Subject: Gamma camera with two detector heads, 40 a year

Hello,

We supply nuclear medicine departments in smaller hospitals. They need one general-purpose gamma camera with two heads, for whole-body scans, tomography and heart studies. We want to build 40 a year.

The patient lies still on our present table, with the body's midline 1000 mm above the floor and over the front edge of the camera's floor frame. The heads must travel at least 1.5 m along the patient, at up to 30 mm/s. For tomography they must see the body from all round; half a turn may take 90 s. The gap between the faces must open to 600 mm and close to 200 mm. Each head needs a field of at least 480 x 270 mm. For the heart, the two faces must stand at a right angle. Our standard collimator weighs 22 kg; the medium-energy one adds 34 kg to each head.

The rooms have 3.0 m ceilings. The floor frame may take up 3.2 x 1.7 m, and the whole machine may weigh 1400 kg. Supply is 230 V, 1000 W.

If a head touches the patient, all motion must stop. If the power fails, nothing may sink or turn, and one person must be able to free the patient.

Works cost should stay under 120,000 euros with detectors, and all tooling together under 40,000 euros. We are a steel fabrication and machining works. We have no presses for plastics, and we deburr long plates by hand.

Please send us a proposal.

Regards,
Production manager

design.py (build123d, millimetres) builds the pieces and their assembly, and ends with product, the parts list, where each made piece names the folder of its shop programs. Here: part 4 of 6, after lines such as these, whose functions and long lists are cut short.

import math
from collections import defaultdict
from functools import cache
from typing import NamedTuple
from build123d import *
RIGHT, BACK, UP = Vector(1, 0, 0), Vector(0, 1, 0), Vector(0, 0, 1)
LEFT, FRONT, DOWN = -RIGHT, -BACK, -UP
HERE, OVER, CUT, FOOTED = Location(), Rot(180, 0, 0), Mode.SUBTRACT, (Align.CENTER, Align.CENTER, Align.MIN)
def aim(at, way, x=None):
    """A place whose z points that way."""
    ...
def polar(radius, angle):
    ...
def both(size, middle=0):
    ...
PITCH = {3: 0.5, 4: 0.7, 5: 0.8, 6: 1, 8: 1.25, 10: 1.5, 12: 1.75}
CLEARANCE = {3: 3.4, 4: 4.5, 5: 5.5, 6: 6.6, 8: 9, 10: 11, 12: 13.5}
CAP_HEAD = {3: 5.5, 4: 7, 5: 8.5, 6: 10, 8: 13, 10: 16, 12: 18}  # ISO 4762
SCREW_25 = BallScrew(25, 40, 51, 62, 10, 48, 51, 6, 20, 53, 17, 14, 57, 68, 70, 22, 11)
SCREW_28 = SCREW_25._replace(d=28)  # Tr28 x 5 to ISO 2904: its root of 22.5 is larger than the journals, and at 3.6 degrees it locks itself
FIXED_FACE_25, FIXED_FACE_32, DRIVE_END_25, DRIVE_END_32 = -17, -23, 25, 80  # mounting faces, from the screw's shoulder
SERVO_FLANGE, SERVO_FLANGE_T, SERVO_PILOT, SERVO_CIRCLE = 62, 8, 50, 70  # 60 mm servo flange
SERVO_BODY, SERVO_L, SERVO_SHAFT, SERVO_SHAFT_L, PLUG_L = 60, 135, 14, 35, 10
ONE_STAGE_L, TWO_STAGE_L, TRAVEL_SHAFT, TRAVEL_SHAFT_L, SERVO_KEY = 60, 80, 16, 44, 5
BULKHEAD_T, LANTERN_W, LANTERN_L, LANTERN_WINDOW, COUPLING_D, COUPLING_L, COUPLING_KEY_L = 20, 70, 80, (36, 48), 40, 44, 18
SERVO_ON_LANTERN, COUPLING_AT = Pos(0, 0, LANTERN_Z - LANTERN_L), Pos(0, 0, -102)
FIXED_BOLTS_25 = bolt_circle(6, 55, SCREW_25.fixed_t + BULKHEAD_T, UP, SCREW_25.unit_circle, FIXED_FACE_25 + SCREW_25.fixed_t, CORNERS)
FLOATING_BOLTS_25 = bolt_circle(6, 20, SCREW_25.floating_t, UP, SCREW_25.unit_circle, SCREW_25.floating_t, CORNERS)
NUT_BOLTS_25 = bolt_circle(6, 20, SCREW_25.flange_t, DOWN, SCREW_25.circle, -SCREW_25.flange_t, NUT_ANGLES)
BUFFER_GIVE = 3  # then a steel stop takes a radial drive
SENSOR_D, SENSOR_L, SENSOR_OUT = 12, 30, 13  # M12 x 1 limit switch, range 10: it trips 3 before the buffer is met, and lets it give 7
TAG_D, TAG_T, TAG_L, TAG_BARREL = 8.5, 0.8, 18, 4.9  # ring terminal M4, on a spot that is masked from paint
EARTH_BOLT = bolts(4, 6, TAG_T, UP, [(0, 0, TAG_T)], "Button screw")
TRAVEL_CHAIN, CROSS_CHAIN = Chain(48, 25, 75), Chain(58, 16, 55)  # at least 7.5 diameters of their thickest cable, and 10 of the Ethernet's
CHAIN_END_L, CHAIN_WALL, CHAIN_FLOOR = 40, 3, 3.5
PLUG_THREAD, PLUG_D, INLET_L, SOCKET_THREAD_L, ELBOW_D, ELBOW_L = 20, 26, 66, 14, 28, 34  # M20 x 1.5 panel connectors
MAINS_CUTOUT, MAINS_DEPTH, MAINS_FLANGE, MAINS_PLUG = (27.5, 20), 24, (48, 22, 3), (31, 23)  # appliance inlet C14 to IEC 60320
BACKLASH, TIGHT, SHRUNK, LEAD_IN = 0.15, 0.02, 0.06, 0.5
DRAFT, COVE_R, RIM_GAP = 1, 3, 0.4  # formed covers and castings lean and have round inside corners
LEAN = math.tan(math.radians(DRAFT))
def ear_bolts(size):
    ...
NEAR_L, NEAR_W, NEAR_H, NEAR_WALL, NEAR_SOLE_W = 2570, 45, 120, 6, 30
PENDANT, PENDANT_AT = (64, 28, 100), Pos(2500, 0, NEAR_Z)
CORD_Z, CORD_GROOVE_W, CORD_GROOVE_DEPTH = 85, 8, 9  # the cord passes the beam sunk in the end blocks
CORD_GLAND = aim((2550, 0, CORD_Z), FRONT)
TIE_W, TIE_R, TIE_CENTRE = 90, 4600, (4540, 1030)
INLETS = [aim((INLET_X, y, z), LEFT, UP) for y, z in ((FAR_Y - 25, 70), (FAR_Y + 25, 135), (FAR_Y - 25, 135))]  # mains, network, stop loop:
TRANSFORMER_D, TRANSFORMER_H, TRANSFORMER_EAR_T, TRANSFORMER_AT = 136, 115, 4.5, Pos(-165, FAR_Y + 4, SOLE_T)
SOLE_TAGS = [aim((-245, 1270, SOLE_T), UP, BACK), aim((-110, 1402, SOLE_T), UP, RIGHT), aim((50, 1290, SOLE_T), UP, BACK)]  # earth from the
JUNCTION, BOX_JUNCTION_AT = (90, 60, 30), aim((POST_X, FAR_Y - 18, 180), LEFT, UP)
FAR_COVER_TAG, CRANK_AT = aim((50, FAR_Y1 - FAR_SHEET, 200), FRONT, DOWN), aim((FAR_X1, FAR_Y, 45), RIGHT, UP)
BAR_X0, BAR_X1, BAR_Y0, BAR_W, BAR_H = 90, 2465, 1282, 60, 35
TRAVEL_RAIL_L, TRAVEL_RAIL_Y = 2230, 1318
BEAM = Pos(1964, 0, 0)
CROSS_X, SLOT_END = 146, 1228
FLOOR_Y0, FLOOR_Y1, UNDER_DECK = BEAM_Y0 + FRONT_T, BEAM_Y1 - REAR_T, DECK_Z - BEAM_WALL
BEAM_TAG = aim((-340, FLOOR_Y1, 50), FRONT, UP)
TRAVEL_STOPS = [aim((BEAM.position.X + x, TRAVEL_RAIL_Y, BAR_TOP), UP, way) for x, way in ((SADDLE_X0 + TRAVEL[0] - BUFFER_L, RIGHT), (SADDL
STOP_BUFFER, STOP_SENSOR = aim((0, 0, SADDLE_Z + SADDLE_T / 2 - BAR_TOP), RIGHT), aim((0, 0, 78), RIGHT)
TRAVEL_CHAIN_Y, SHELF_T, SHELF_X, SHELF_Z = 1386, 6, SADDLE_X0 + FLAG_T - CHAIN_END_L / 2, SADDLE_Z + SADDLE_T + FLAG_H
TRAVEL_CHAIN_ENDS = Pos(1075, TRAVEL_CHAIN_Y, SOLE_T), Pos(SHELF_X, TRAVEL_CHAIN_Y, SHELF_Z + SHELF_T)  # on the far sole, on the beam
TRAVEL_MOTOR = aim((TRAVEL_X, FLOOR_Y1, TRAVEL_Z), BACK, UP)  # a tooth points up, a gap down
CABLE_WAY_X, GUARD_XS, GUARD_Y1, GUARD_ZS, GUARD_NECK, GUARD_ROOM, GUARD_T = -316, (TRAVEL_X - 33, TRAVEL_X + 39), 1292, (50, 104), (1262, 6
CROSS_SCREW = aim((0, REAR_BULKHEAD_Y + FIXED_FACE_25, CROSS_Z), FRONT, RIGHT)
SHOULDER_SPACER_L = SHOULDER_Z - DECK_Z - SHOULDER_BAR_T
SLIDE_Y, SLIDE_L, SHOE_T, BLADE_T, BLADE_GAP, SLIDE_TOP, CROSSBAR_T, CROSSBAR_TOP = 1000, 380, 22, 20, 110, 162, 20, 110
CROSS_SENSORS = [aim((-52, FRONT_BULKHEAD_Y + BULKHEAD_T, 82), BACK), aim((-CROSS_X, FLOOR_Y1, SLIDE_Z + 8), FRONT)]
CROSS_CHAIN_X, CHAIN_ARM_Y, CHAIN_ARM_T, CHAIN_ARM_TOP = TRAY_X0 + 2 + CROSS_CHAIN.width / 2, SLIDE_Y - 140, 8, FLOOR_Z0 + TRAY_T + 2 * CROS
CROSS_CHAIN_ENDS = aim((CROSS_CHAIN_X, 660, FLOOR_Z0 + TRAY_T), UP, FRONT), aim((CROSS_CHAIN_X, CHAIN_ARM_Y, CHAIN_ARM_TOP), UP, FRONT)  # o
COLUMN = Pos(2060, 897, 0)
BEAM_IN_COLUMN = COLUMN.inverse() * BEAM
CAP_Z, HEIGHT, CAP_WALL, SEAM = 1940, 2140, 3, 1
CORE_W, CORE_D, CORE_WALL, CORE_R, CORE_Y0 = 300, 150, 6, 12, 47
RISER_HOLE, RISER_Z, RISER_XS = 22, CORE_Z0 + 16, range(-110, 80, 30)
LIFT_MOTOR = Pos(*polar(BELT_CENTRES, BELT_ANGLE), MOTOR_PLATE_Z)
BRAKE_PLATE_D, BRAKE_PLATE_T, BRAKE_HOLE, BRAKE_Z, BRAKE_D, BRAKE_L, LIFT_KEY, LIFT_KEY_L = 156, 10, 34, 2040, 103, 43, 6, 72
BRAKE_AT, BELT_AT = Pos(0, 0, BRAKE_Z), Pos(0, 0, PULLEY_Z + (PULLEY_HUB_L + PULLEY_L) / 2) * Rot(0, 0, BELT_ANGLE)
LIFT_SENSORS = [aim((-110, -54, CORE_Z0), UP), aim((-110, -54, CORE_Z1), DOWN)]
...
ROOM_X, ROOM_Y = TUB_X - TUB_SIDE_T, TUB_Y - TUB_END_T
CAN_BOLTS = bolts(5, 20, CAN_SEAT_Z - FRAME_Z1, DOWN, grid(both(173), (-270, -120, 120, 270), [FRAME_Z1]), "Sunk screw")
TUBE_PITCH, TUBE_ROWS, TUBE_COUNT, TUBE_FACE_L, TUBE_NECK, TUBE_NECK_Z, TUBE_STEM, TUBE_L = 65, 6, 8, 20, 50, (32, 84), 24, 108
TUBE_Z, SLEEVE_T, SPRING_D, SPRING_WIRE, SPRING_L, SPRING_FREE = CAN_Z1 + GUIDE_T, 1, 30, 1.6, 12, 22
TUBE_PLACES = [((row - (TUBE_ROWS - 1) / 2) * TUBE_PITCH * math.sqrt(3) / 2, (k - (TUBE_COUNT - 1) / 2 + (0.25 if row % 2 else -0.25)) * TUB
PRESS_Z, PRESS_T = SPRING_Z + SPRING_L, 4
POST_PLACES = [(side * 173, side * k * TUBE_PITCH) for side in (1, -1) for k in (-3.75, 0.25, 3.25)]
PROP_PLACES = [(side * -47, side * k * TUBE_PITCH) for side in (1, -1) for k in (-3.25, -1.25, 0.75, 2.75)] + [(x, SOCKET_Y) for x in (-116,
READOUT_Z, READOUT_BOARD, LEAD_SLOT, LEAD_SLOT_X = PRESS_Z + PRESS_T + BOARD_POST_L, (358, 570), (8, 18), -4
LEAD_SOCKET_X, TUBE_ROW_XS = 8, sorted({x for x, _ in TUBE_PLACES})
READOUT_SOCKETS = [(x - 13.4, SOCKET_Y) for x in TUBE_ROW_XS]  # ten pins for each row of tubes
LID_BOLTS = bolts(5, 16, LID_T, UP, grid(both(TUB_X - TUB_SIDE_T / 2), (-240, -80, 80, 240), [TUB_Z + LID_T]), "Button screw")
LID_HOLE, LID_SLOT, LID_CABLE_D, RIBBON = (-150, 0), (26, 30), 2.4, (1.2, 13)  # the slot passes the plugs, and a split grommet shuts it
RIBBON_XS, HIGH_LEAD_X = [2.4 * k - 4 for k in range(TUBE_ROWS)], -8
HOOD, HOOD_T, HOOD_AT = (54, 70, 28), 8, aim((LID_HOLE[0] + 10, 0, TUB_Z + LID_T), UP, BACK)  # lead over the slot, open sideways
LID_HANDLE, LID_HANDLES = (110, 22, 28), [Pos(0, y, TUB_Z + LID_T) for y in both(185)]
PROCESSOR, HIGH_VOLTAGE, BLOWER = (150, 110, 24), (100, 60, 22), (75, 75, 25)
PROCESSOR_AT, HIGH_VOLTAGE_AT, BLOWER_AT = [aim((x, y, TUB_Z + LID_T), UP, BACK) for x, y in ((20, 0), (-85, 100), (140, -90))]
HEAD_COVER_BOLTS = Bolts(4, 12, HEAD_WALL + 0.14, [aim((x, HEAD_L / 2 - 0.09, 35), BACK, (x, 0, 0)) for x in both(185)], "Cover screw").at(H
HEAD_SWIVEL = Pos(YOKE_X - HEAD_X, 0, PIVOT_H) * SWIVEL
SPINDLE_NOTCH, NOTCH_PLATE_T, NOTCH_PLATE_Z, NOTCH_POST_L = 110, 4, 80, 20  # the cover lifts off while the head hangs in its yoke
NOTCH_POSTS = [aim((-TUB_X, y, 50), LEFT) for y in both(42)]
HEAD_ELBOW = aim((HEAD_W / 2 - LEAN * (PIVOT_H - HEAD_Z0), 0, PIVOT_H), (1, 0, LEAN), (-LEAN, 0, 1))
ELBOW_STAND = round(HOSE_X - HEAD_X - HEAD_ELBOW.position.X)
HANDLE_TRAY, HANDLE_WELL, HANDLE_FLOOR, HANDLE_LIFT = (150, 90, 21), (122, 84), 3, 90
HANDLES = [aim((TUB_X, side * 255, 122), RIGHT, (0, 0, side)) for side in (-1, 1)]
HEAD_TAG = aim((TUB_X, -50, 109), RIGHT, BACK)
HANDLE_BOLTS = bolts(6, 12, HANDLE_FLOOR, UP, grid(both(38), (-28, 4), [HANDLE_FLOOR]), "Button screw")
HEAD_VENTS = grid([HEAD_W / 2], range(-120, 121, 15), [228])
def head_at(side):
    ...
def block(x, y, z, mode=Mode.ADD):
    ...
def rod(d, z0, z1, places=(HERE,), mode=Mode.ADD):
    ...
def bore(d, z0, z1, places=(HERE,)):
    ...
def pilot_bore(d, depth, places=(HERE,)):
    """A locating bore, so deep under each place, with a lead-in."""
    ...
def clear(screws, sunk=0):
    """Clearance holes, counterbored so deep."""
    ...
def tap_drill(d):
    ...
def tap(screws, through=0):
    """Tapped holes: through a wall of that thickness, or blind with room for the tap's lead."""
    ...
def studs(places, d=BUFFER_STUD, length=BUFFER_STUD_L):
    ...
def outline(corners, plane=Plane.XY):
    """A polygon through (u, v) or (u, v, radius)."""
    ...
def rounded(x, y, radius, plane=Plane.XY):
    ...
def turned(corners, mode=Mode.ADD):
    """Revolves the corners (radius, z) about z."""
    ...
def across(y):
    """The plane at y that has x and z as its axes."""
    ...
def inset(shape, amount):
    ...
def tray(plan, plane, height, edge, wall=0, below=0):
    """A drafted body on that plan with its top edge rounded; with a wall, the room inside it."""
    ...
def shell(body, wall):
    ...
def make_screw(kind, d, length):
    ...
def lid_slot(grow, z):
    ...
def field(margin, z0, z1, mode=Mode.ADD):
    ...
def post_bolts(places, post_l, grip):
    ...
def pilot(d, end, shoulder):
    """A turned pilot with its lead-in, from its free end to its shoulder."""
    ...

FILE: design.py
def make_gusset():
    with BuildPart() as gusset:
        extrude(outline([(SPINE_X0 + 10, SPINE_Y1), (-SIDE_T, SPINE_Y1), (-SIDE_T, GUSSET_Y), (SPINE_X0 + 10, SPINE_Y1 + 15)]), amount=GUSSET_T / 2, both=True)
        bore(GUSSET_HOLE, *both(GUSSET_T), [Pos(*GUSSET_WAY)])
    return gusset.part


def make_arm_bulkhead():
    turns = (HERE, Rot(0, 180, 0))
    with BuildPart() as bulkhead:
        block(both(RADIAL_X - 16), (CROSS_WALL_Y, SPINE_Y0), both(BULKHEAD_T / 2))
        pilot_bore(SCREW_25.pilot, BULKHEAD_T, [turn * RADIAL_SCREW * Pos(0, 0, FIXED_FACE_25) for turn in turns])
        clear(FIXED_BOLTS_25.at(*[turn * RADIAL_SCREW for turn in turns]))
        tap(studs(turn * stop for turn in turns for stop in (RADIAL_BUFFERS[0], INNER_STOP)), BULKHEAD_T)
        bore(SENSOR_D, -BULKHEAD_T, 0, [turn * RADIAL_SENSORS[0] for turn in turns])
        tap(studs([LID_POST], 4, 6))
        tap(MIDDLE_BOLTS)
    return bulkhead.part


def make_arm_end():
    with BuildPart() as plate:
        extrude(rounded(both(RADIAL_X - 12), (CROSS_WALL_Y, SPINE_Y1), 6, Plane.XY.offset(SPINE_Z)), amount=END_PLATE_T)
        pilot_bore(SCREW_25.pilot, END_PLATE_T, [RADIAL_FLOATING])
        tap(FLOATING_BOLTS_25.at(RADIAL_FLOATING), END_PLATE_T)
        tap(studs(RADIAL_BUFFERS[1:]), END_PLATE_T)
        bore(SENSOR_D, -END_PLATE_T, 0, RADIAL_SENSORS[1:])
        clear(END_PLATE_BOLTS)
    return plate.part


def tenon(side, play=0):
    """Its section, on the floor of the mortise."""
    return rounded(both((TENON_T - play) / 2, TENON_Y), both((TENON_H - play) / 2, side * TENON_Z), TENON_R, Plane.YZ.offset(YOKE_X - MORTISE_DEPTH))


def make_sled(side):
    half, (low, high), (left, right) = HALVES[side < 0], both(PRONG_H / 2, PRONG_Z), both(RADIAL_X + 28, DRIVE_X)
    shoulder, notch, floor = YOKE_X - MORTISE_DEPTH + TENON_L, both(STOP_BLOCK_W / 2 + 5, DRIVE_X + side * STOP_BLOCK_X), STOP_BLOCK_ZS[0] - BUFFER_GIVE
    corners = [(left, SLED_Z0), (right, SLED_Z0), (right, SLED_Z1), (left, SLED_Z1), (left - 8, high), (shoulder, high), (shoulder, low), (PRONG_X0, low)]
    with BuildPart() as sled:
        extrude(outline([(x, side * z) for x, z in corners], across(SLED_Y1)), amount=SLED_T + RIDGE_H, dir=FRONT)
        for x in ((YOKE_X, PRONG_X1), (PRONG_X1 + RIDGE_W, right)):
            block(x, (SLED_Y0 - RIDGE_H, SLED_Y0), both(ARM_HALF), CUT)
        extrude(rounded(notch, (side * floor, side * ARM_HALF), 4, across(SLED_Y1)), amount=SLED_T, dir=FRONT, mode=CUT)
        extrude(tenon(side, PILOT_PLAY), amount=TENON_L, dir=RIGHT)
        chamfer(sled.faces().sort_by(Axis.X)[0].edges(), LEAD_IN)
        clear(SLED_BOLTS.at(half), SLED_T)
        tap(BRACKET_BOLTS.at(half * RADIAL_NUT), SLED_T)
        tap(PRONG_BOLTS.at(Pos(0, 0, side * PRONG_Z)), SLED_T)
        tap(tenon_screws(side))
    return sled.part


def make_nut_bracket():
    with BuildPart() as bracket:
        block(both(BRACKET_X), both(BRACKET_Y), (0, BRACKET_L))
        pilot_bore(SCREW_28.nut_d, BRACKET_L, [OVER])
        bore(GAUGE_HOLE, 0, BRACKET_Y, [aim(RADIAL_SAFETY_NUT.position, FRONT)])  # a feeler gauge reads the nut's wear through it
        tap(NUT_BOLTS_25)
        tap(NUT_KEEPER_BOLTS)
        clear(BRACKET_BOLTS)
    return bracket.part


def make_nut_keeper():
    with BuildPart() as keeper:
        extrude(rounded(both(NUT_KEEPER_W / 2), both(NUT_KEEPER_W / 2), 6, Plane.XY.offset(BRACKET_L)), amount=NUT_KEEPER_T)
        bore(NUT_KEEPER_HOLE, BRACKET_L, BRACKET_L + NUT_KEEPER_T)
        clear(NUT_KEEPER_BOLTS)
    return keeper.part


def make_stop_block():
    with BuildPart() as stop:
        block(both(STOP_BLOCK_W / 2, STOP_BLOCK_X), (SLED_Y0 + 1, SPINE_Y0), STOP_BLOCK_ZS)
        tap(STOP_BLOCK_BOLTS)
    return stop.part


def make_prong():
    with BuildPart() as prong:
        block((PRONG_X0, PRONG_X1), (PRONG_Y0, SLED_Y0), both(PRONG_H / 2))
        block((YOKE_X, PRONG_X0), (PRONG_Y0, PRONG_Y0 + PRONG_T), both(PRONG_H / 2))
        clear(PRONG_BOLTS)
        tap(prong_screws(1).at(Pos(0, 0, -PRONG_Z)))
        bore(LEAD_HOLE, 0, PRONG_X1 - YOKE_X, [aim((YOKE_X, PRONG_Y0 + PRONG_T / 2, 0), RIGHT)])
    return prong.part


# ================================================================ yokes
YOKE_FACE = Plane((0, 0, 0), x_dir=BACK, z_dir=LEFT)


def yoke_plan(side):
    """The yoke's outline on its inner face, seen from the left."""
    start, end = polar(TIP_R, TIP_ANGLES[0] - 90), polar(TIP_R, TIP_ANGLES[1] + 90)
    flip = lambda p: (p[0], -side * p[1])
    with BuildSketch() as plan:
        with BuildLine():
            Polyline(*[flip(p) for p in (start, *YOKE_CORNERS, end)])
            ThreePointArc(flip(end), (-TIP_R, 0), flip(start))
        make_face()
        for corner in YOKE_CORNERS:
            fillet(plan.vertices().sort_by_distance((*flip(corner), 0))[0], corner[2])
    face = plan.sketch.face()
    return face if face.normal_at().Z > 0 else -face


def yoke_casting(side, stock=0):
    """As cast, drafted both ways from the inner face; stock lies on the root, where the prongs bear, and on the boss."""
    plan = inset(yoke_plan(side), YOKE_INSET)
    with BuildPart() as casting:
        extrude(YOKE_FACE * plan, amount=YOKE_T, taper=DRAFT)
        with Locations(aim((0, 0, 0), RIGHT)):
            Cone(YOKE_BOSS_D / 2, YOKE_BOSS_D / 2 - 2 * LEAN * (YOKE_BOSS_L + stock), YOKE_BOSS_L + stock, align=FOOTED)
        with Locations(*yoke_posts(side)):  # for the cover's screws
            Cone(YOKE_POST_D / 2, YOKE_POST_D / 2 - 1, YOKE_POST_L, align=FOOTED)
        fillet(casting.edges(Select.LAST).filter_by(GeomType.CIRCLE).group_by(Axis.X)[-1], 2)
        if stock:
            root = inset(plan, 1) & rounded((YOKE_PAD_Y, -2 * PIVOT_Y), both(HEAD_L), 1)
            extrude(-(YOKE_FACE * root).face(), amount=stock, taper=3 * DRAFT)
    return casting.part


def stop_groove(side):
    spare = math.degrees((GROOVE_W - PIN_D) / 2 / PIN_R)
    with BuildSketch() as groove:
        SlotArc(CenterArc((0, 0), PIN_R, side * spare, side * (SWIVEL_OUT + SWIVEL_IN - 2 * spare), mode=Mode.PRIVATE), GROOVE_W)
    return SWIVEL * Pos(0, 0, GROOVE_Z) * groove.sketch


def pawl_pockets(side):
    """The pawl's slot and the solenoid's pocket, each with its depth."""
    top, (length, width, height) = SWIVEL * pawl_at(side) * Pos(0, 0, -PAWL_ROOM), SOLENOID
    slot, pocket = rounded((PAWL_TIP, SOLENOID_X + 6), both((PAWL_W + PAWL_PLAY) / 2), 5.5), rounded((SOLENOID_X - 6, SOLENOID_X + length + PAWL_SWITCH[0] + 6), both(width / 2 + 0.5), 5.5)
    return (top * slot, PAWL_ROOM), (top * pocket, (PAWL_ROOM + height) / 2 + 0.4)

def make_yoke(side):
    local = yoke_at(side).inverse()
    with BuildPart() as yoke:
        add(yoke_casting(side))
        block((-YOKE_T - 1, TIP_X), (-2 * TIP_R, TIP_Y), both(3 * TIP_R), CUT)
        block((-YOKE_T - 1, TIP_X - PAWL_ROOM), (0, PAWL_SEAT_Y), both(3 * TIP_R), CUT)
        block((-YOKE_END_T, 0), (YOKE_END_Y, YOKE_END_Y + 1), both(3 * TIP_R), CUT)
        for pocket, depth in pawl_pockets(side):
            extrude(pocket, amount=depth, dir=RIGHT, mode=CUT)
        pilot_bore(SWIVEL_OD, SWIVEL_W, [SWIVEL * OVER])
        bore(SWIVEL_SHOULDER, 0, 2 * SWIVEL_W, [SWIVEL])
        extrude(stop_groove(side), amount=YOKE_BOSS_L, dir=RIGHT, mode=CUT)
        extrude(local * tenon(side), amount=MORTISE_DEPTH + 1, dir=RIGHT, mode=CUT)
        for screws in (prong_screws(side), tenon_screws(side)):
            clear(screws.at(local), YOKE_T)
        bore(LEAD_HOLE, 0, YOKE_T + 1, [local * aim((YOKE_X, PRONG_Y0 + PRONG_T / 2, side * PRONG_Z), LEFT)])
        for screws in (KEEPER_BOLTS, SOLENOID_BOLTS):
            tap(screws.at(SWIVEL * pawl_at(side)))
        tap(post_bolts(yoke_posts(side), YOKE_POST_L, YOKE_WALL))
    return yoke.part


def yoke_cover_body(side, wall=0, below=0):
    return tray(yoke_plan(side), YOKE_FACE.offset(RIM_GAP), YOKE_W - RIM_GAP, YOKE_EDGE, wall, below)


def make_yoke_cover(side):
    with BuildPart() as cover:
        shell(lambda *inside: yoke_cover_body(side, *inside), YOKE_WALL)
        clear(post_bolts(yoke_posts(side), YOKE_POST_L, YOKE_WALL))
    return cover.part


SPINDLE_JOURNAL = [*pilot(SWIVEL_D - TIGHT, SPINDLE_END, SWIVEL_W), (SWIVEL_D / 2 + 6, SWIVEL_W), (SWIVEL_D / 2 + 6, FLANGE_Z0), (FLANGE_D / 2, FLANGE_Z0)]
SPINDLE_NOSE = [*pilot(SPINDLE_PILOT - PILOT_PLAY, FLANGE_Z1 + 6, FLANGE_Z1), (FLANGE_D / 2, FLANGE_Z1)]


def make_spindle():
    with BuildPart() as spindle:
        turned([(0, SPINDLE_END), *SPINDLE_JOURNAL, *SPINDLE_NOSE[::-1], (0, SPINDLE_NOSE[0][1])])
        with BuildSketch(Plane.XY.offset(SPINDLE_END)):  # a square for the index disc
            Circle(SWIVEL_D)
            Rectangle(DISC_SQUARE, DISC_SQUARE, mode=CUT)
        extrude(amount=DISC_T, mode=CUT)
        clear(SPINDLE_BOLTS, 7)
        bore(PIN_D - TIGHT, 0, PIN_L, [PIN_AT])
        bore(DRAG_SPRING[0] + 0.5, 0, DRAG_L, DRAG_SPRINGS)
        tap(SPINDLE_CAP_BOLTS)
    return spindle.part


def make_drag_ring():
    with BuildPart() as ring:  # the heads of the spindle's screws carry it round
        with BuildSketch(Plane.XY.offset(DRAG_Z)):
            Circle(FLANGE_D / 2)
            Circle(SWIVEL_D / 2 + 7, mode=CUT)
            with PolarLocations(SPINDLE_CIRCLE / 2, len(SPINDLE_BOLTS.seats)):
                Circle(CAP_HEAD[SPINDLE_BOLTS.d] / 2 + 0.25, mode=CUT)
            with Locations(polar(PIN_R, SWIVEL_OUT)):
                Circle(PIN_D / 2 + 0.75, mode=CUT)
        extrude(amount=DRAG_T)
    return ring.part


def wedge(tip, rim):
    """One flank of the pawl's nose, or of a notch."""
    return [(x, PAWL_NOSE / 2 - PAWL_TAPER * (DISC_R - x)) for x in (tip, rim)]


def symmetric(half, plane=Plane.XY):
    return outline([(x, -y) for x, y in half] + half[::-1], plane)


def make_index_disc():
    with BuildPart() as disc:
        with BuildSketch(Plane.XY.offset(DISC_Z)):
            Circle(DISC_R)
            Rectangle(DISC_SQUARE + 0.1, DISC_SQUARE + 0.1, mode=CUT)
            with PolarLocations(0, NOTCHES):
                add(symmetric(wedge(PAWL_TIP - 1.5, DISC_R + 1)), mode=CUT)
        extrude(amount=DISC_T)
    return disc.part


def make_spindle_cap():
    with BuildPart() as cap:  # clamps disc, shim and cones against the spindle's shoulder
        rod(SPINDLE_CAP_D, DISC_Z - SPINDLE_CAP_T, DISC_Z)
        clear(SPINDLE_CAP_BOLTS)
    return cap.part


def make_pawl():
    half = [*wedge(PAWL_TIP, DISC_R + 0.5), (DISC_R + 2.5, PAWL_W / 2), (PAWL_END, PAWL_W / 2)]
    with BuildPart() as pawl:
        extrude(symmetric(half, Plane.XY.offset(-PAWL_ROOM / 2)), amount=PAWL_H / 2, both=True)
        tap(studs([PAWL_AXIS], 4, PLUNGER_STUD_L))
    return pawl.part


def make_pawl_keeper():
    with BuildPart() as keeper:
        extrude(rounded(both(KEEPER[0] / 2, KEEPER_X), both(KEEPER[1] / 2), 4, Plane.XY.offset(-PAWL_ROOM)), amount=-KEEPER_T)
        clear(KEEPER_BOLTS)
    return keeper.part


def make_spring(outside, wire, length):
    with BuildPart() as spring:
        rod(outside, 0, length)
        bore(outside - 2 * wire, 0, length)
    return spring.part


# ================================================================ heads
def can_seat():
    return rounded(both(CAN_SEAT[0]), both(CAN_SEAT[1]), 20.5, Plane.XY.offset(CAN_SEAT_Z))


def make_head_base():
    with BuildPart() as base:
        extrude(rounded(both(BASE_W / 2), both(BASE_L / 2), HEAD_R, Plane.XY.offset(FRAME_Z1)), amount=BASE_Z1 - FRAME_Z1)
        field(0, FRAME_Z1, BASE_Z1, CUT)
        extrude(can_seat(), amount=BASE_Z1 - CAN_SEAT_Z, mode=CUT)
        tap(STUD_BOLTS, BASE_Z1 - FRAME_Z1)
        bore(GUIDE_STUD, 0, BASE_Z1 - FRAME_Z1, GUIDE_PINS)
        bore(SENSOR_D, 0, BASE_Z1 - FRAME_Z1, [CONTACT_AT, COLLIMATOR_SWITCH_AT])
        clear(CAN_BOLTS)
        tap(HEAD_COVER_BOLTS)
    return base.part


def make_head_side(side):
    with BuildPart() as wall:
        block((side * ROOM_X, side * TUB_X), both(TUB_Y), (BASE_Z1, TUB_Z))
        tap(LID_BOLTS)
        if side < 0:
            pilot_bore(SPINDLE_PILOT, TUB_SIDE_T, [HEAD_SWIVEL * Pos(0, 0, FLANGE_Z1) * OVER])
            tap(SPINDLE_BOLTS.at(HEAD_SWIVEL), TUB_SIDE_T)
            tap(studs(NOTCH_POSTS, 4, 6))
        else:
            for screws in (HANDLE_BOLTS.at(*HANDLES), EARTH_BOLT.at(HEAD_TAG)):
                tap(screws, TUB_SIDE_T)
    return wall.part


def make_head_end():
    with BuildPart() as wall:
        block(both(ROOM_X), (ROOM_Y, TUB_Y), (BASE_Z1, TUB_Z))
        tap(HOIST_THREADS, TUB_END_T)
    return wall.part


def make_head_lid():
    with BuildPart() as lid:
        extrude(rounded(both(TUB_X), both(TUB_Y - 2), 6, Plane.XY.offset(TUB_Z)), amount=LID_T)
        clear(LID_BOLTS)
        extrude(lid_slot(0, TUB_Z), amount=LID_T, mode=CUT)
        for size, place in ((PROCESSOR, PROCESSOR_AT), (HIGH_VOLTAGE, HIGH_VOLTAGE_AT), (BLOWER, BLOWER_AT), (HOOD, HOOD_AT), *((LID_HANDLE, place) for place in LID_HANDLES)):
            tap(ear_bolts(size).at(place), LID_T)
    return lid.part


def make_tube_spring():
    return make_spring(SPRING_D, SPRING_WIRE, SPRING_L)


def make_pressure_plate():
    with BuildPart() as plate:
        extrude(rounded(both(READOUT_BOARD[0] / 2), both(READOUT_BOARD[1] / 2), 6), amount=PRESS_T)
        bore(TUBE_STEM + 1, 0, PRESS_T, [Pos(*p) for p in TUBE_PLACES])
        bore(CLEARANCE[4], 0, PRESS_T, [Pos(*p) for p in POST_PLACES])
        bore(4, 0, PRESS_T, [Pos(*p) for p in PROP_PLACES])
    return plate.part


def make_readout_board():
    with BuildPart() as board:
        with BuildSketch():
            Rectangle(*READOUT_BOARD)
            with Locations(*[(x + LEAD_SLOT_X, y) for x, y in TUBE_PLACES]):  # a cut-out for each tube's lead
                SlotOverall(LEAD_SLOT[1], LEAD_SLOT[0], rotation=90, mode=CUT)
            with Locations(*POST_PLACES, *PROP_PLACES):
                Circle(4.3 / 2, mode=CUT)
        extrude(amount=BOARD_T)
    return board.part


def head_cover_body(wall=0, below=0):
    grow = 2 * (below * LEAN - wall)
    with BuildPart() as body:
        with BuildSketch(Plane.XY.offset(HEAD_Z0 - below)):
            Rectangle(HEAD_W + grow, HEAD_L + grow)
        extrude(amount=HEAD_H + below, taper=DRAFT)
        with Locations(aim((0, 0, HEAD_H - CROWN_R), RIGHT, DOWN)):
            Cylinder(CROWN_R - wall, 2 * HEAD_W, mode=Mode.INTERSECT)
        fillet([e for e in body.edges() if e.center().Z > HEAD_Z0 + 1], HEAD_R - wall)
    return body.part


def spindle_notch():
    half, top = SPINDLE_NOTCH / 2, PIVOT_H + SPINDLE_NOTCH / 2
    return outline([(-half, HEAD_Z0 - 8), (half, HEAD_Z0 - 8), (half, top, half - 1), (-half, top, half - 1)], Plane.YZ.offset(-HEAD_W / 2))


def handle_windows():
    length, width, height = HANDLE_TRAY
    return [place * rounded(both(length / 2 + SEAM), both(width / 2 + SEAM), 8 + SEAM, Plane.XY.offset(height - 3)).face() for place in HANDLES]


def make_notch_plate():
    with BuildPart() as plate:
        block((-TUB_X - NOTCH_POST_L - NOTCH_PLATE_T, -TUB_X - NOTCH_POST_L), both(SPINDLE_NOTCH / 2 - SEAM), (HEAD_Z0, NOTCH_PLATE_Z))
        bore(SPINDLE_NOTCH, 0, FLANGE_Z1, [HEAD_SWIVEL])
        clear(post_bolts(NOTCH_POSTS, NOTCH_POST_L, NOTCH_PLATE_T))
    return plate.part


def make_head_cover():
    with BuildPart() as cover:
        shell(head_cover_body, HEAD_WALL)
        extrude(spindle_notch(), amount=3 * HEAD_WALL, mode=CUT)
        bore(PLUG_THREAD + 0.5, -10, 5, [aim(HEAD_ELBOW.position, RIGHT)])
        extrude(handle_windows(), amount=3 * HEAD_WALL, dir=RIGHT, mode=CUT)
        bore(7, -15, 5, [aim(p, RIGHT) for p in HEAD_VENTS])
        clear(HEAD_COVER_BOLTS)
    return cover.part


def make_collimator_frame():
    with BuildPart() as frame:
        extrude(rounded(both(FRAME_W / 2), both(FRAME_L / 2), HEAD_R, Plane.XY.offset(FRAME_Z0)), amount=FRAME_Z1 - FRAME_Z0)
        field(-CORE_PLAY, FRAME_Z0, FRAME_Z1, CUT)
        field(-CORE_RIM - CORE_PLAY, FRAME_Z1 - CORE_RIM_T, FRAME_Z1, CUT)
        tap(RIM_SCREWS, FRAME_Z1 - FRAME_Z0 - CORE_RIM_T)
        bore(CART_THREAD, -STUD_BOLTS.grip, 0, STUD_BOLTS.seats)  # the M8 screws pass through the M10 threads by which the cart takes the collimator
        bore(GUIDE_PIN_D + TIGHT, -STUD_BOLTS.grip, 0, GUIDE_PINS[:2])
        bore(LOOSE_PIN_HOLE, -STUD_BOLTS.grip, 0, GUIDE_PINS[2:])
        bore(SENSOR_D, -STUD_BOLTS.grip, 0, [CONTACT_AT])
        bore(CATCH_THREAD, -CATCH_THREAD_L - 2, 0, CATCHES)
        bore(tap_drill(CATCH_THREAD), GUIDE_PIN_X - FRAME_W / 2, 0, CATCHES)
    return frame.part


def touch_pad_body(wall=0, below=0):
    return tray(rounded(both(HEAD_W / 2), both(HEAD_L / 2), HEAD_R), Plane((0, 0, PAD_H), x_dir=RIGHT, z_dir=DOWN), PAD_H, PAD_R, wall, below)


def make_touch_pad():
    with BuildPart() as pad:
        shell(touch_pad_body, PAD_WALL)
        bore(STUD_HOLE, 0, FRAME_Z0 + 1, STUD_BOLTS.seats)
    return pad.part


# ================================================================ fitting
class Site(NamedTuple):
    """Where pieces are fitted: their body, its frame, and the groups that are built aside for them, outermost first."""

    body: str
    place: Location = HERE
    groups: tuple = ()


COPIES, BODIES, STEPS, LAST_STEPS = defaultdict(list), defaultdict(list), {(): []}, []


def turn_with(place, moves):
    return tuple(tuple(round(v, 3) + 0.0 for v in (place * Pos(move)).position - place.position) for move in moves)


def way_in(moves):
    if len(moves) > 1:
        return {"path": moves}
    return {"from": [round(v, 4) for v in Vector(moves[0]).normalized()], "travel": round(Vector(moves[0]).length)} if moves else {}


def within(sites, place):
    return [site._replace(place=site.place * place) for site in sites]


def aside(sites, name, *moves):
    """A group that is built first, and then comes in by these moves, given from its place outward."""
    return [site._replace(groups=(*site.groups, (group, turn_with(site.place, moves)))) for site, group in zip(sites, paired(name, sites))]


def of(body, sites):
    return [site._replace(body=name) for site, name in zip(sites, paired(body, sites))]


def paired(name, sites):
    return [name] if len(sites) == 1 else [f"upper {name}", f"lower {name}"]


def steps_of(groups):
    if groups not in STEPS:
        (name, moves), STEPS[groups] = groups[-1], []
        steps_of(groups[:-1]).extend([{"group": name, "steps": STEPS[groups]}, {"put": ["@" + name], **way_in(moves)}])
    return STEPS[groups]


def fit(name, piece, sites, *moves, at=(HERE,), **words):
    """Copies of a piece, and their steps of the order. The moves are in the piece's own frame; with none, it is part of the unit before."""
    copies, before = [], LAST_STEPS.copy()
    LAST_STEPS.clear()
    for site in sites:
        steps, new = steps_of(site.groups), {}
        for place in (site.place * place for place in at):
            path = turn_with(place, moves)
            if steps and not (path or words or new):
                step = before[len(copies) % len(before)]
            elif (step := new.get(path)) is None:
                steps.append(step := new.setdefault(path, {"put": [], **way_in(path), **words}))
            copies.append(place * piece)
            COPIES[name].append(copies[-1])
            for names in (step["put"], BODIES[site.body]):
                names.append(f"{name}-{len(COPIES[name])}")
            LAST_STEPS.append(step)
    return copies


def screws(rows, sites, *places, room=15, sideways=()):
    rows = rows.at(*places) if places else rows
    return fit(f"{rows.kind} M{rows.d}x{rows.length}", make_screw(rows.kind, rows.d, rows.length), sites, (rows.length + room) * UP, *sideways, at=rows.seats)


def second_pin(pins):
    """The diamond pin's place, turned toward the round one."""
    first, second = pins.seats
    return aim(second.position, Plane(second).z_dir, first.position - second.position)


def join(how, name, *others):
    """Each copy of that piece with those copies of the others that it touches."""
    boxes = {n: [(f"{n}-{k + 1}", copy.bounding_box(optimal=False)) for k, copy in enumerate(COPIES[n])] for n in (name, *others)}
    touch = lambda a, b: all(low <= high + 0.1 for low, high in (*zip(a.min, b.max), *zip(b.min, a.max)))
    return [[a, b, how] for other in others for a, box in boxes[name] for b, other_box in boxes[other] if touch(box, other_box)]


def made(material, finish, *names, **words):
    return {name: {"folder": name.lower().replace(" ", "_"), "material": material, "finish": finish, **words} for name in names}


def bought(what, finish, grams, **words):
    """One article, and the mass of each of its parts."""
    return {name: {"bought": what, "finish": finish, "grams": mass, **words} for name, mass in grams.items()}


def threads(d, z0, z1, places=(HERE,), male=False, pitch=None):
    ends = [[[round(v, 3) for v in (place * Pos(0, 0, z)).position] for z in (z0, z1)] for place in places]
    return [{"male": male, "d": d, "pitch": pitch or PITCH[d], "from": start, "to": end} for start, end in ends]


def joint(name, kind, on, moves, place, axis=UP, **words):
    return {"name": name, "type": kind, "on": on, "moves": moves, "at": [round(v, 3) for v in place.position], "axis": turn_with(place, [axis])[0], **words}


# ================================================================ cables
# The fixed runs are tied down; the ties are left out, and each energy chain is drawn as its two side bands
def spot(place, *point):
    return (place * Pos(*point)).position


def cable(d, *runs, finish="black rubber"):
    """Each run is a body, its frame and the corners of the way, which are rounded. Between two runs the cable hangs in a free loop."""
    through = []
    for body, place, corners in runs:
        points = [spot(place, *corner) for corner in corners]
        legs = [end - start for start, end in zip(points, points[1:])]
        stations = [(points[0], legs[0])]
        for corner, before, after in zip(points[1:], legs, legs[1:]):
            cut = min(3.2 * d * math.tan(math.radians(before.get_angle(after) / 2)) + 0.5, 0.49 * before.length if len(stations) > 1 else 0.98 * before.length, 0.49 * after.length if after is not legs[-1] else 0.98 * after.length)
            stations += [(corner - cut * before.normalized(), before), (corner + cut * after.normalized(), after)]
        through += [[body, [round(v, 2) for v in point], [round(v, 3) for v in way.normalized()]] for point, way in (*stations, (points[-1], legs[-1]))]
    return {"d": d, "finish": finish, "through": through}


def terminal(size, place, number, over=50):
    """Down onto one of a unit's terminals."""
    return [spot(place, 12 * number, size[1] / 2 - 6, z) for z in (size[2] / 2 + over, size[2] / 2)]


def hanging(x):
    """The column's leg of the loop that follows the lift."""
    return [(x, 250, LOOP_TOP), (x, LOOP_Y, LOOP_TOP), (x, LOOP_Y, LOOP_BOTTOM)]


def socket(name):
    return [spot(CONTROL_AT, *CONTROL_SOCKETS[name], BOARD_POST_L + BOARD_T + z) for z in (50, 0)]


def plug(place, gear_l):
    return [spot(place, 0, 0, -max(gear_l, SERVO_FLANGE_T) - SERVO_L - PLUG_L - z) for z in (0, 40)]


def tag(place):
    return [spot(place, TAG_L + x, 0, TAG_BARREL / 2) for x in (0, 22)]


def beside(sensor, way=LEFT):
    """Out of a limit switch."""
    return [spot(sensor, 0, 0, 2.2) + k * way for k in (8.5, 25)]


def through_chain(ends, across, floor=CHAIN_FLOOR + 4.5):
    """Along each end bracket of an energy chain: out of the fixed one, and into the moving one."""
    fixed, moving = ends
    way = (fixed * Pos(0, across, 0)).position - fixed.position
    return [spot(fixed, x, 0, floor) + way for x in both(CHAIN_END_L / 2)], [spot(moving, x, 0, floor) + way for x in both(CHAIN_END_L / 2)[::-1]]


def chain_bands():
    bands = []
    for ends, chain, first, second in ((TRAVEL_CHAIN_ENDS, TRAVEL_CHAIN, ("frame", HERE), ("beam", BEAM)), (CROSS_CHAIN_ENDS, CROSS_CHAIN, ("beam", BEAM), ("column", BEAM))):
        for across in both((chain.width - CHAIN_WALL) / 2):
            (start, out), (into, end) = through_chain(ends, across, chain.height / 2)
            along = (out - start) / 4
            bands.append(cable(6, (*first, [out, out + along]), (*second, [into + along, into]), finish="black plastic"))
    return bands


def frame_cables():
    box = lambda number: terminal(JUNCTION, BOX_JUNCTION_AT, number, 32)
    to_box = lambda k: [(70, lane, 10 + 5 * k), (25, lane, 72 + 5 * k), (-15, 1361, 72 + 5 * k), (-55, 1361, 72 + 5 * k), (-81, 1361, 130), *box(-k)]
    tie = [(TIE_CENTRE[0] + x, TIE_CENTRE[1] + y, 2) for x, y in (polar(TIE_R + TIE_W / 2 + 3, angle) for angle in range(191, 177, -2))]
    gland, sunk, floor, lane = CORD_GLAND.position, NEAR_W - 3, [(-495, 1227), (-631, 1190), (-1080, 1180)], BAR_Y0 + BAR_W + 4
    return [
        *[cable(d, ("frame", HERE, [spot(inlet, 0, 0, INLET_L), spot(inlet, 0, 0, INLET_L + 45), *[(x, y + 12 * k, d / 2) for x, y in floor]]), finish=finish) for k, (inlet, d, finish) in enumerate(zip(INLETS, (9, 6, 6), ("black rubber", "grey plastic", "black rubber")))],
        cable(8, ("frame", HERE, [spot(INLETS[0], 0, 0, z) for z in (-MAINS_DEPTH, -47)])),
        cable(6, ("frame", HERE, [spot(INLETS[2], 0, 0, -SOCKET_THREAD_L), spot(INLETS[2], 0, 0, -70), *box(3)])),
        *[cable(4, ("frame", HERE, [(spot(stop, 2, 0, 0).X, y, spot(stop * STOP_SENSOR).Z) for y in (TRAVEL_RAIL_Y + 8.5, lane)] + [(spot(stop, 2, 0, 0).X, lane, 10 + 5 * k), *to_box(k)])) for k, stop in enumerate(TRAVEL_STOPS)],
        cable(7, ("frame", HERE, [spot(PENDANT_AT, 16, -PENDANT[1], 38), (2500, -70, 104), (2400, -130, 30), (2270, -235, 3.5), (2345, -300, 3.5), (2520, -130, 40), gland + 70 * FRONT, gland + 20 * FRONT])),
        cable(4, ("frame", HERE, [gland + 8 * BACK, gland + sunk * BACK, (2415, sunk, CORD_Z), (2370, 25, 105), (200, 25, 105), (155, sunk, CORD_Z), (40, sunk, CORD_Z), (5, 66, CORD_Z), *tie, (-105, 1225, 2), (-85, 1262, 60), (-81, 1300, 140), *box(1)])),
    ]


def earth_leads():
    """Green. Each piece of metal that can be touched has its own tag; between the tags the earth goes with the supply's cables."""
    inlet, x, y = INLETS[0].position + 7 * DOWN, CABLE_WAY_X - 4, TRAVEL_CHAIN_Y + 15
    fixed, moving = through_chain(TRAVEL_CHAIN_ENDS, y - TRAVEL_CHAIN_Y)
    carriage, cover = tag(CARRIAGE_TAG), tag(FAR_COVER_TAG)
    leads = [
        [("frame", HERE, [*tag(SOLE_TAGS[0]), inlet + (MAINS_DEPTH + 14) * RIGHT, inlet + MAINS_DEPTH * RIGHT])],
        [("frame", HERE, [*tag(SOLE_TAGS[1]), (-30, 1393, 36), (30, 1393, 36), (110, y, fixed[0].Z), fixed[1]]),
         ("beam", BEAM, [moving[0], (x + 80, y, moving[0].Z), (x + 45, y, 182), (x, y, 182), (x, 1263, 182), (x, 1263, 88), (x, 1210, 88), (x - 20, 1210, 90), *tag(BEAM_TAG)[::-1]])],
        [("frame", HERE, [*tag(SOLE_TAGS[2]), tag(SOLE_TAGS[2])[1] + 110 * UP, cover[1] + 20 * DOWN, cover[0]])],
        [("column", COLUMN, [*terminal(SUPPLY_48, SUPPLY_48_AT, -5)[::-1], (20, 240, 385), *tag(CORE_TAGS[0])[::-1]])],
        *[[("column", COLUMN, [*tag(place), (place.position.X, 245, 385), *tag(COVER_TAGS[side])[::-1]])] for place, side in zip(CORE_TAGS[1:], (-1, 1))],
        [("column", COLUMN, [*terminal(SERVO_DRIVE, COLUMN_DRIVES[2], -4)[::-1], *hanging(carriage[0].X)]), ("lift", CARRIAGE, carriage[::-1])],
        [("arm", HUB, [*tag(ARM_TAG), tag(ARM_TAG)[1] + 50 * BACK, *terminal(JUNCTION, JUNCTION_AT, -0.5, 36)])],
    ]
    return [cable(3.5, *runs, finish="green plastic") for runs in leads]

def trailing_cables():
    """Through the chain in the far rail, and the chain under the beam's shoulder, into the column: chain cables for mains (3 x 1 mm2), stop loop, Ethernet, two servos and two switches."""
    def from_rail(y, x, start, high=0):
        fixed, moving = through_chain(TRAVEL_CHAIN_ENDS, y - TRAVEL_CHAIN_Y)
        top, fall, low = moving[0].Z + high, 1272 - high / 2, 74 + high
        over = [(x + 68, y, moving[0].Z), (x + 36, y, top)] * bool(high)
        return ("frame", HERE, [*start, (-15, y, 60), (30, y, 60), (110, y, fixed[0].Z), fixed[1]]), [moving[0], *over, (x, y, top), (x, fall, top), (x, fall, low), (x, 980, low)]

    def to_column(d, k, *runs, end):
        x, y, riser = CROSS_CHAIN_X + (-21.5, -13, -5.5, 2, 10.5, 17.5, 23)[k], SLIDE_Y + 33 - 11 * k, RISER_XS[k]
        fixed, moving = through_chain(CROSS_CHAIN_ENDS, x - CROSS_CHAIN_X)
        shifted, over = lambda point: spot(BEAM_IN_COLUMN, *point), UNDER_DECK + SHOULDER_SPACER_L / 2
        way = [*map(shifted, (moving[0], (x, y - 70, moving[0].Z), (x, y - 35, over), (x, y, over), (-CROSS_X, y, over), (-CROSS_X, y, RISER_Z))), (riser, shifted((0, y, 0)).Y, RISER_Z), (riser, 265, RISER_Z), (riser, 265, 330), *end]
        return cable(d, *runs[:-1], ("beam", BEAM, [*runs[-1], (x, 860, fixed[0].Z), fixed[1]]), ("column", COLUMN, way))

    network = [spot(INLETS[1], 0, 0, -SOCKET_THREAD_L), spot(INLETS[1], 0, 0, -70), (-100, 1392, 135), (-60, 1392, 60)]
    return [
        to_column(7, 0, *from_rail(1382, CABLE_WAY_X - 7, [spot(TRANSFORMER_AT, 52, 43, 54)]), end=terminal(SUPPLY_48, SUPPLY_48_AT, -4)),
        to_column(7, 1, *from_rail(1371, CABLE_WAY_X + 7, [*terminal(JUNCTION, BOX_JUNCTION_AT, -3, 36)[::-1], (-80, 1371, 60)]), end=terminal(SAFETY_RELAY, SAFETY_RELAY_AT, -3)),
        to_column(5.5, 2, *from_rail(1392, CABLE_WAY_X + 7, network, 16), end=terminal(NETWORK_SWITCH, COLUMN_SWITCH_AT, 0)),
        to_column(7, 3, plug(TRAVEL_MOTOR, TWO_STAGE_L), end=terminal(SERVO_DRIVE, COLUMN_DRIVES[0], -3)),
        to_column(7, 4, [*plug(CROSS_SCREW * SERVO_ON_LANTERN, 0), (-50, 1229, 100), (-120, 1229, 102), (-175, 1229, 126), (-224, 1229, 126), (-224, 1120, 27), (-224, 960, 27)], end=terminal(SERVO_DRIVE, COLUMN_DRIVES[1], -3)),
        to_column(4, 5, [*beside(CROSS_SENSORS[1]), (-180, 1234, 134), (-213, 1234, 134), (-213, 1120, 27), (-213, 940, 27)], end=socket("cross")),
        to_column(4, 6, [*beside(CROSS_SENSORS[0]), (-120, 222, 100), (-180, 222, 126), (-206, 222, 126), (-206, 300, 27), (-204, 895, 27), (-230, 895, 27)], end=socket("cross")),
    ]


def column_cables():
    drives = [lambda number, place=place: terminal(SERVO_DRIVE, place, number) for place in COLUMN_DRIVES]
    units = (SUPPLY_48, SUPPLY_48_AT), (SUPPLY_24, SUPPLY_24_AT), (BREAKERS, BREAKERS_AT), (SAFETY_RELAY, SAFETY_RELAY_AT), (CONTACTOR, CONTACTOR_AT), (NETWORK_SWITCH, COLUMN_SWITCH_AT)
    motors, logic, breaker, relay, contactor, switch = (lambda number, unit=unit: terminal(*unit, number) for unit in units)
    links = [(7, motors(-3), logic(-4)), (8, motors(4), contactor(-2)), (8, contactor(2), drives[0](0)), (8, drives[3](-2), terminal(SHUNT, SHUNT_AT, -3)),
             (8, logic(4), breaker(-3)), (5, breaker(-2), relay(-1)), (5, breaker(-1), socket("supply")), (5, breaker(0), drives[1](3)), (4, breaker(2), switch(2)),
             (4, relay(0), contactor(0)), (4, relay(1), socket("contactor")), (5, relay(2), socket("console")), (4, relay(3), socket("travel")), (5, socket("drives"), drives[3](2)),
             (4, relay(-2), socket("stop")), (6, relay(-2.5), drives[0](-2)),  # brake supply and torque-off, from the relay's contacts
             *[(d, drives[a](out), drives[b](into)) for a, b in ((0, 1), (1, 3), (3, 2)) for d, out, into in ((8, 1, 0), (6, -1, -1.5))]]
    lane = -CORE_W / 2 - 6.5
    ways = [(7, [*plug(LIFT_MOTOR, ONE_STAGE_L), (200, 250, 1600), *drives[3](4)]),
            (5, [spot(BRAKE_AT, 0, y, 25) for y in (BRAKE_D / 2, 240)] + [(0, 240, 1750), *socket("brake")]),
            *[(4, [*beside(sensor), (lane, -54, z), (lane, 230, z), (-130, 262, z + rise), *socket("lift")]) for sensor, z, rise in zip(LIFT_SENSORS, (218, 1895), (60, -60))]]

    def to_hub(d, k, start, end, *more):
        x, z = LOOP_X + LOOP_PITCH * k, DUCT_Z - 24 + 8 * k
        carriage = [spot(HUB_IN_CARRIAGE.inverse(), *p) for p in ((x, -24.5, z - 30), (x, -24.5, z + 46), (70, -24.5, z + 46), (10, -24.5, z), (-47, -24.5, z), (-47, -140, z), (-25, -185, z))]
        return cable(d, ("column", COLUMN, [*start[::-1], *hanging(x)]), ("lift", HUB, carriage + end), *more)

    def between_units(gap, height):
        """Over the flanges' screws, so far from the brake's body, and down again toward the hub's bore."""
        return [spot(HOLD_AT, BRAKE_D / 2 + gap, along, z) for along, z in ((-55, height), (45, height), (85, 8 + height / 4))]

    def coil(turn):
        """Loose turns inside the gear, which wind and unwind as the arm goes half round each way."""
        corners = [(28, 75), (45, 190), *[(56, 190 + 60 * k) for k in range(1, 13)], (45, 970), (28, 1085)]
        turns = [(140 - 5.5 * k, *polar(r, angle + turn)) for k, (r, angle) in enumerate(corners)]
        return [(243, *turns[0][1:]), *turns, (15, *polar(12, turn))]

    motor = spot(UNIT_AT * WORM_MOTOR, 0, 0, SERVO_L - 10)
    arm = lambda z, end: ("arm", HUB, [(-35, 52, z), (-70, 85, z), (-136, 94, z), *end])
    return [
        *[cable(d, ("column", COLUMN, start[::-1] + end)) for d, start, end in links],
        *[cable(d, ("column", COLUMN, way)) for d, way in ways],
        to_hub(5, 0, socket("arm brake"), [spot(HOLD_AT, *polar(BRAKE_D / 2 + out, -68), HOLD_L - BRAKE_L / 2 - z) for out, z in ((30, 70), (30, 0), (0, 0))]),
        to_hub(7, 1, drives[2](4), [(245, motor.Y, motor.Z), motor + 8 * LEFT]),
        to_hub(4, 2, socket("encoder"), [*between_units(3, 37), (250, -10, -70), spot(READER_AT, 0, 0, READER_L + 13), spot(READER_AT, 0, 0, READER_L)]),
        to_hub(10, 3, drives[2](2), between_units(7, 27) + coil(0), arm(-6, terminal(JUNCTION, JUNCTION_AT, 0))),  # 48 V, earth and the drives' bus
        to_hub(6, 4, relay(2.5), between_units(10, 37) + coil(90), arm(13, terminal(JUNCTION, JUNCTION_AT, 1.5, 60))),  # the heads' loop in, torque-off and brake supply out
        to_hub(7, 5, breaker(1), between_units(17, 27) + coil(180), arm(4, terminal(JUNCTION, JUNCTION_AT, 0.5, 60))),  # 24 V
        to_hub(6, 6, switch(-1), between_units(18, 37) + coil(270), arm(-18, terminal(NETWORK_SWITCH, ARM_SWITCH_AT, 0))),  # Ethernet
        cable(4, ("arm", HUB, terminal(JUNCTION, JUNCTION_AT, -3, 36)[::-1] + terminal(NETWORK_SWITCH, ARM_SWITCH_AT, 2, 36))),
    ]


def arm_cables(which, side):
    half, junction = HALVES[side < 0], lambda number: terminal(JUNCTION, JUNCTION_AT, side * number, 36)[::-1]
    drive, motor = lambda number: terminal(SERVO_DRIVE, half * ARM_DRIVES[0], number, 36), plug(half * RADIAL_SCREW * SERVO_ON_LANTERN, ONE_STAGE_L)
    gusset = lambda dx, dy: [(GUSSET_WAY[0] + dx, GUSSET_WAY[1] + dy, side * z) for z in (155, 205)]
    if side > 0:
        to_motor = [(-335, 70, 250), (-335, 70, -20), (-335, RADIAL_Y, -20), (-265, RADIAL_Y, -20), (-265, RADIAL_Y, motor[1].Z)]
    else:
        to_motor = [*gusset(0, 7)[::-1], (-35, 75, 20), (-35, RADIAL_Y, 20), (-35, RADIAL_Y, motor[1].Z)]
    lead_y, outside = PRONG_Y0 + PRONG_T / 2 + 2, YOKE_X - YOKE_T - 2.5

    def to_lock(start, k):
        """Along the sled, through the prong, and under the yoke's cover."""
        x, z = -280 - 2 * k, side * (PRONG_Z + 1.6 * k)
        lock = [spot(yoke_at(side) * SWIVEL * pawl_at(side), PAWL_SWITCH_X + PAWL_SWITCH[0] + dx, side * 5 * k, dz) for dx, dz in ((12, -14.5), (0, -13.5))]
        return cable(3, ("arm", HUB, [*start, (-348 - 2 * k, 70, side * 8), (-348 - 2 * k, lead_y, side * 8), (x, lead_y, side * 8), (x, lead_y, side * 130)]),
                     (f"{which} sled", HUB, [(x, lead_y, side * 440), (x, lead_y, z), (outside, lead_y, z), spot(yoke_at(side), -YOKE_T - 2.5, 215, side * (32 + 2 * k)), spot(yoke_at(side), -YOKE_T - 2.5, 172, side * (40 + 2 * k)), *lock]))

    limits = [[beside(half * sensor, BACK)[0], ((half * sensor).position.X, -14, side * z), (-320, -14, side * z), (-320, 45, side * z), (-320, 66, side * (225 + z / 4)), *drive(number)] for sensor, z, number in zip(RADIAL_SENSORS, (14, SPINE_Z - 4), (2, 3))]
    head_elbow = HUB * head_at(side) * HEAD_ELBOW * Rot(0, 0, -side * 90)
    hose = [["arm", spot(HUB * ARM_ELBOWS[side < 0], ELBOW_L, 0, HOSE_X), side * UP], [f"{which} sled", spot(HUB, HOSE_X, HOSE_TOP[0], side * HOSE_TOP[1]), FRONT], [f"{which} head", spot(head_elbow, ELBOW_L, 0, ELBOW_STAND), FRONT]]
    return [
        cable(7, ("arm", HUB, [*junction(1), *gusset(-6, -4), *drive(-2)])),
        cable(7, ("arm", HUB, [*junction(2), *gusset(6, -4), *[spot(ARM_ELBOWS[side < 0], 0, 0, z) for z in (-55, -10)]])),
        cable(5, ("arm", HUB, [*terminal(NETWORK_SWITCH, ARM_SWITCH_AT, side, 36)[::-1], *gusset(-7, 5.5), *[spot(ARM_ELBOWS[side < 0], 0, -side * 6.5, z) for z in (-62, -10)]])),
        cable(7, ("arm", HUB, [*drive(-4)[::-1], *to_motor, *motor[::-1]])),
        *[cable(4, ("arm", HUB, way)) for way in limits],
        to_lock([*drive(-3)[::-1], (-346, 70, side * 264)], -1),  # solenoid
        to_lock([*junction(2.5), (-350, 70, side * 60)], 1),  # pawl switch
        {"d": HOSE_D, "finish": "black rubber", "through": hose},
    ]


def head_cables(which, side):
    """Flat cables, the leads of pad, handles, collimator switch and earth, and the high voltage on to the next."""
    processor, high = lambda number: terminal(PROCESSOR, PROCESSOR_AT, number, 21), lambda number: terminal(HIGH_VOLTAGE, HIGH_VOLTAGE_AT, number, 22)
    board, under, (x, y) = READOUT_Z + BOARD_T, TUB_Z - LEAD_T - 6, LID_HOLE
    hose = lambda dy, dz: [(TUB_X + 5, dy, PIVOT_H + dz), spot(HEAD_ELBOW, 0, 0, -10) + Vector(0, dy, dz)]
    rows = [TUBE_PLACES[row * TUBE_COUNT:(row + 1) * TUBE_COUNT][::-1 if row % 2 else 1] for row in range(TUBE_ROWS)]
    stems = [Vector(*place, TUBE_Z + TUBE_L - 3) for row in rows for place in row]
    first, contact, roof = stems[0] + Vector(LEAD_SLOT_X, 5, 3), CONTACT_AT.position, TUB_Z + LID_T + HOOD[2] - HOOD_T - 2
    switch, lane = spot(COLLIMATOR_SWITCH_AT, 0, 0, SENSOR_L), -158
    ways = [
        *[[*hose(dy, 4)[::-1], (TUB_X + 5, dy, 243), *processor(number)] for dy, number in ((-2, 4), (2, 5))],  # 24 V and Ethernet
        processor(3)[::-1] + high(0),
        [*processor(-5)[::-1], spot(BLOWER_AT, 0, 30, 33), spot(BLOWER_AT, 0, 30, BLOWER[2])],
        [*high(-3)[::-1], (x + 80, 8, 243), (x + 55, y, roof), (x + HIGH_LEAD_X, y, roof), (x + HIGH_LEAD_X, y, under), (first.X, first.Y, under), first],
        [contact + CONTACT_L * UP, contact + 2 * CONTACT_L * UP, *hose(0, -4)],
    ]
    switches = [  # six cores each
        *[[(TUB_X + 5, handle.position.Y - way * HANDLE_TRAY[1] / 2, 62), (TUB_X + 5, way * 4, 62), *hose(way * 4, -2)] for handle, way in zip(HANDLES, (-1, 1))],
        [switch, (switch.X, switch.Y, 180), (switch.X, lane, 180), (switch.X, lane, 220), (TUB_X + 5, lane, 220), (TUB_X + 5, lane, 150), (TUB_X + 5, -5.5, 150), *hose(-5.5, 3)],
    ]
    ribbons = [[(sx + 9, sy, board), (sx + 9, sy, under), (x + dx, y - 30, under), (x + dx, y, under), (x + dx, y, roof - 2 * k - 3), (x + 60, y, roof - 2 * k - 3), *processor(k - 3)] for k, ((sx, sy), dx) in enumerate(zip(READOUT_SOCKETS, RIBBON_XS))]
    mat = [[(contact.X + way * dx, contact.Y, z) for dx, z in ((SENSOR_D / 2, FRAME_Z0 / 2), (1.5, FRAME_Z0 / 2), (1.5, FRAME_Z1 - CONTACT_L))] for way in (1, -1)]
    leads = [[(x + LEAD_SLOT_X, y, TUBE_Z + TUBE_L), (x + LEAD_SLOT_X, y, under), (x + LEAD_SOCKET_X, y, under), (x + LEAD_SOCKET_X, y, board)] for x, y in TUBE_PLACES]
    links = [[a + step, b - step] for a, b in zip(stems, stems[1:]) for step in [(b - a).normalized() * TUBE_STEM / 2]]
    earth = [[*tag(HEAD_TAG), *hose(-6.5, 0)]]
    groups = (LID_CABLE_D, ways, "grey"), (3.5, switches, "black"), (RIBBON[0], ribbons + mat, "grey"), (1.5, leads, "grey"), (LID_CABLE_D, links, "red"), (LID_CABLE_D, earth, "green")
    return [cable(d, (f"{which} head", HUB * head_at(side), way), finish=f"{colour} plastic") for d, group, colour in groups for way in group]


if __name__ == "__main__":
    frame = [Site("frame")]
    far_rail, near_rail, far_cover = aside(frame, "far rail"), aside(frame, "near rail", 300 * FRONT), aside(frame, "far cover", 400 * UP)
    travel_stops = [aside(within(frame, stop), f"{end} stop", 300 * UP)[0] for end, stop in zip(("left", "right"), TRAVEL_STOPS)]
    beam = [Site("beam", BEAM)]
    beam_frame = aside(beam, "beam", 400 * UP)
    cross_drive = aside(beam, "cross drive", 300 * UP)
    on_cross_screw = within(cross_drive, CROSS_SCREW)
    cross_screw = aside(of("column", cross_drive), "cross screw", 120 * FRONT)
    slides = [Site("column", BEAM)]
    chain_arm = aside(slides, "chain arm", 150 * UP)
    column = [Site("column", COLUMN)]
    column_frame = aside(column, "column", 200 * UP)
    lift_screw = aside([Site("lift", COLUMN)], "lift screw", 25 * UP, 300 * FRONT)
    lift_nut = within(lift_screw, Pos(0, 0, HUB_Z) * LIFT_NUT)
    lift_motor = aside(within(column, LIFT_MOTOR), "lift motor", 350 * UP)
    lift_brake = aside(within(column, BRAKE_AT), "lift brake", 150 * UP)
    left_cover, right_cover = aside(column, "left cover", 15 * UP, 300 * LEFT), aside(column, "right cover", 400 * RIGHT)
    lift, hub = [Site("lift", CARRIAGE)], [Site("lift", HUB)]
    carriage = aside(lift, "lift carriage", 300 * FRONT)
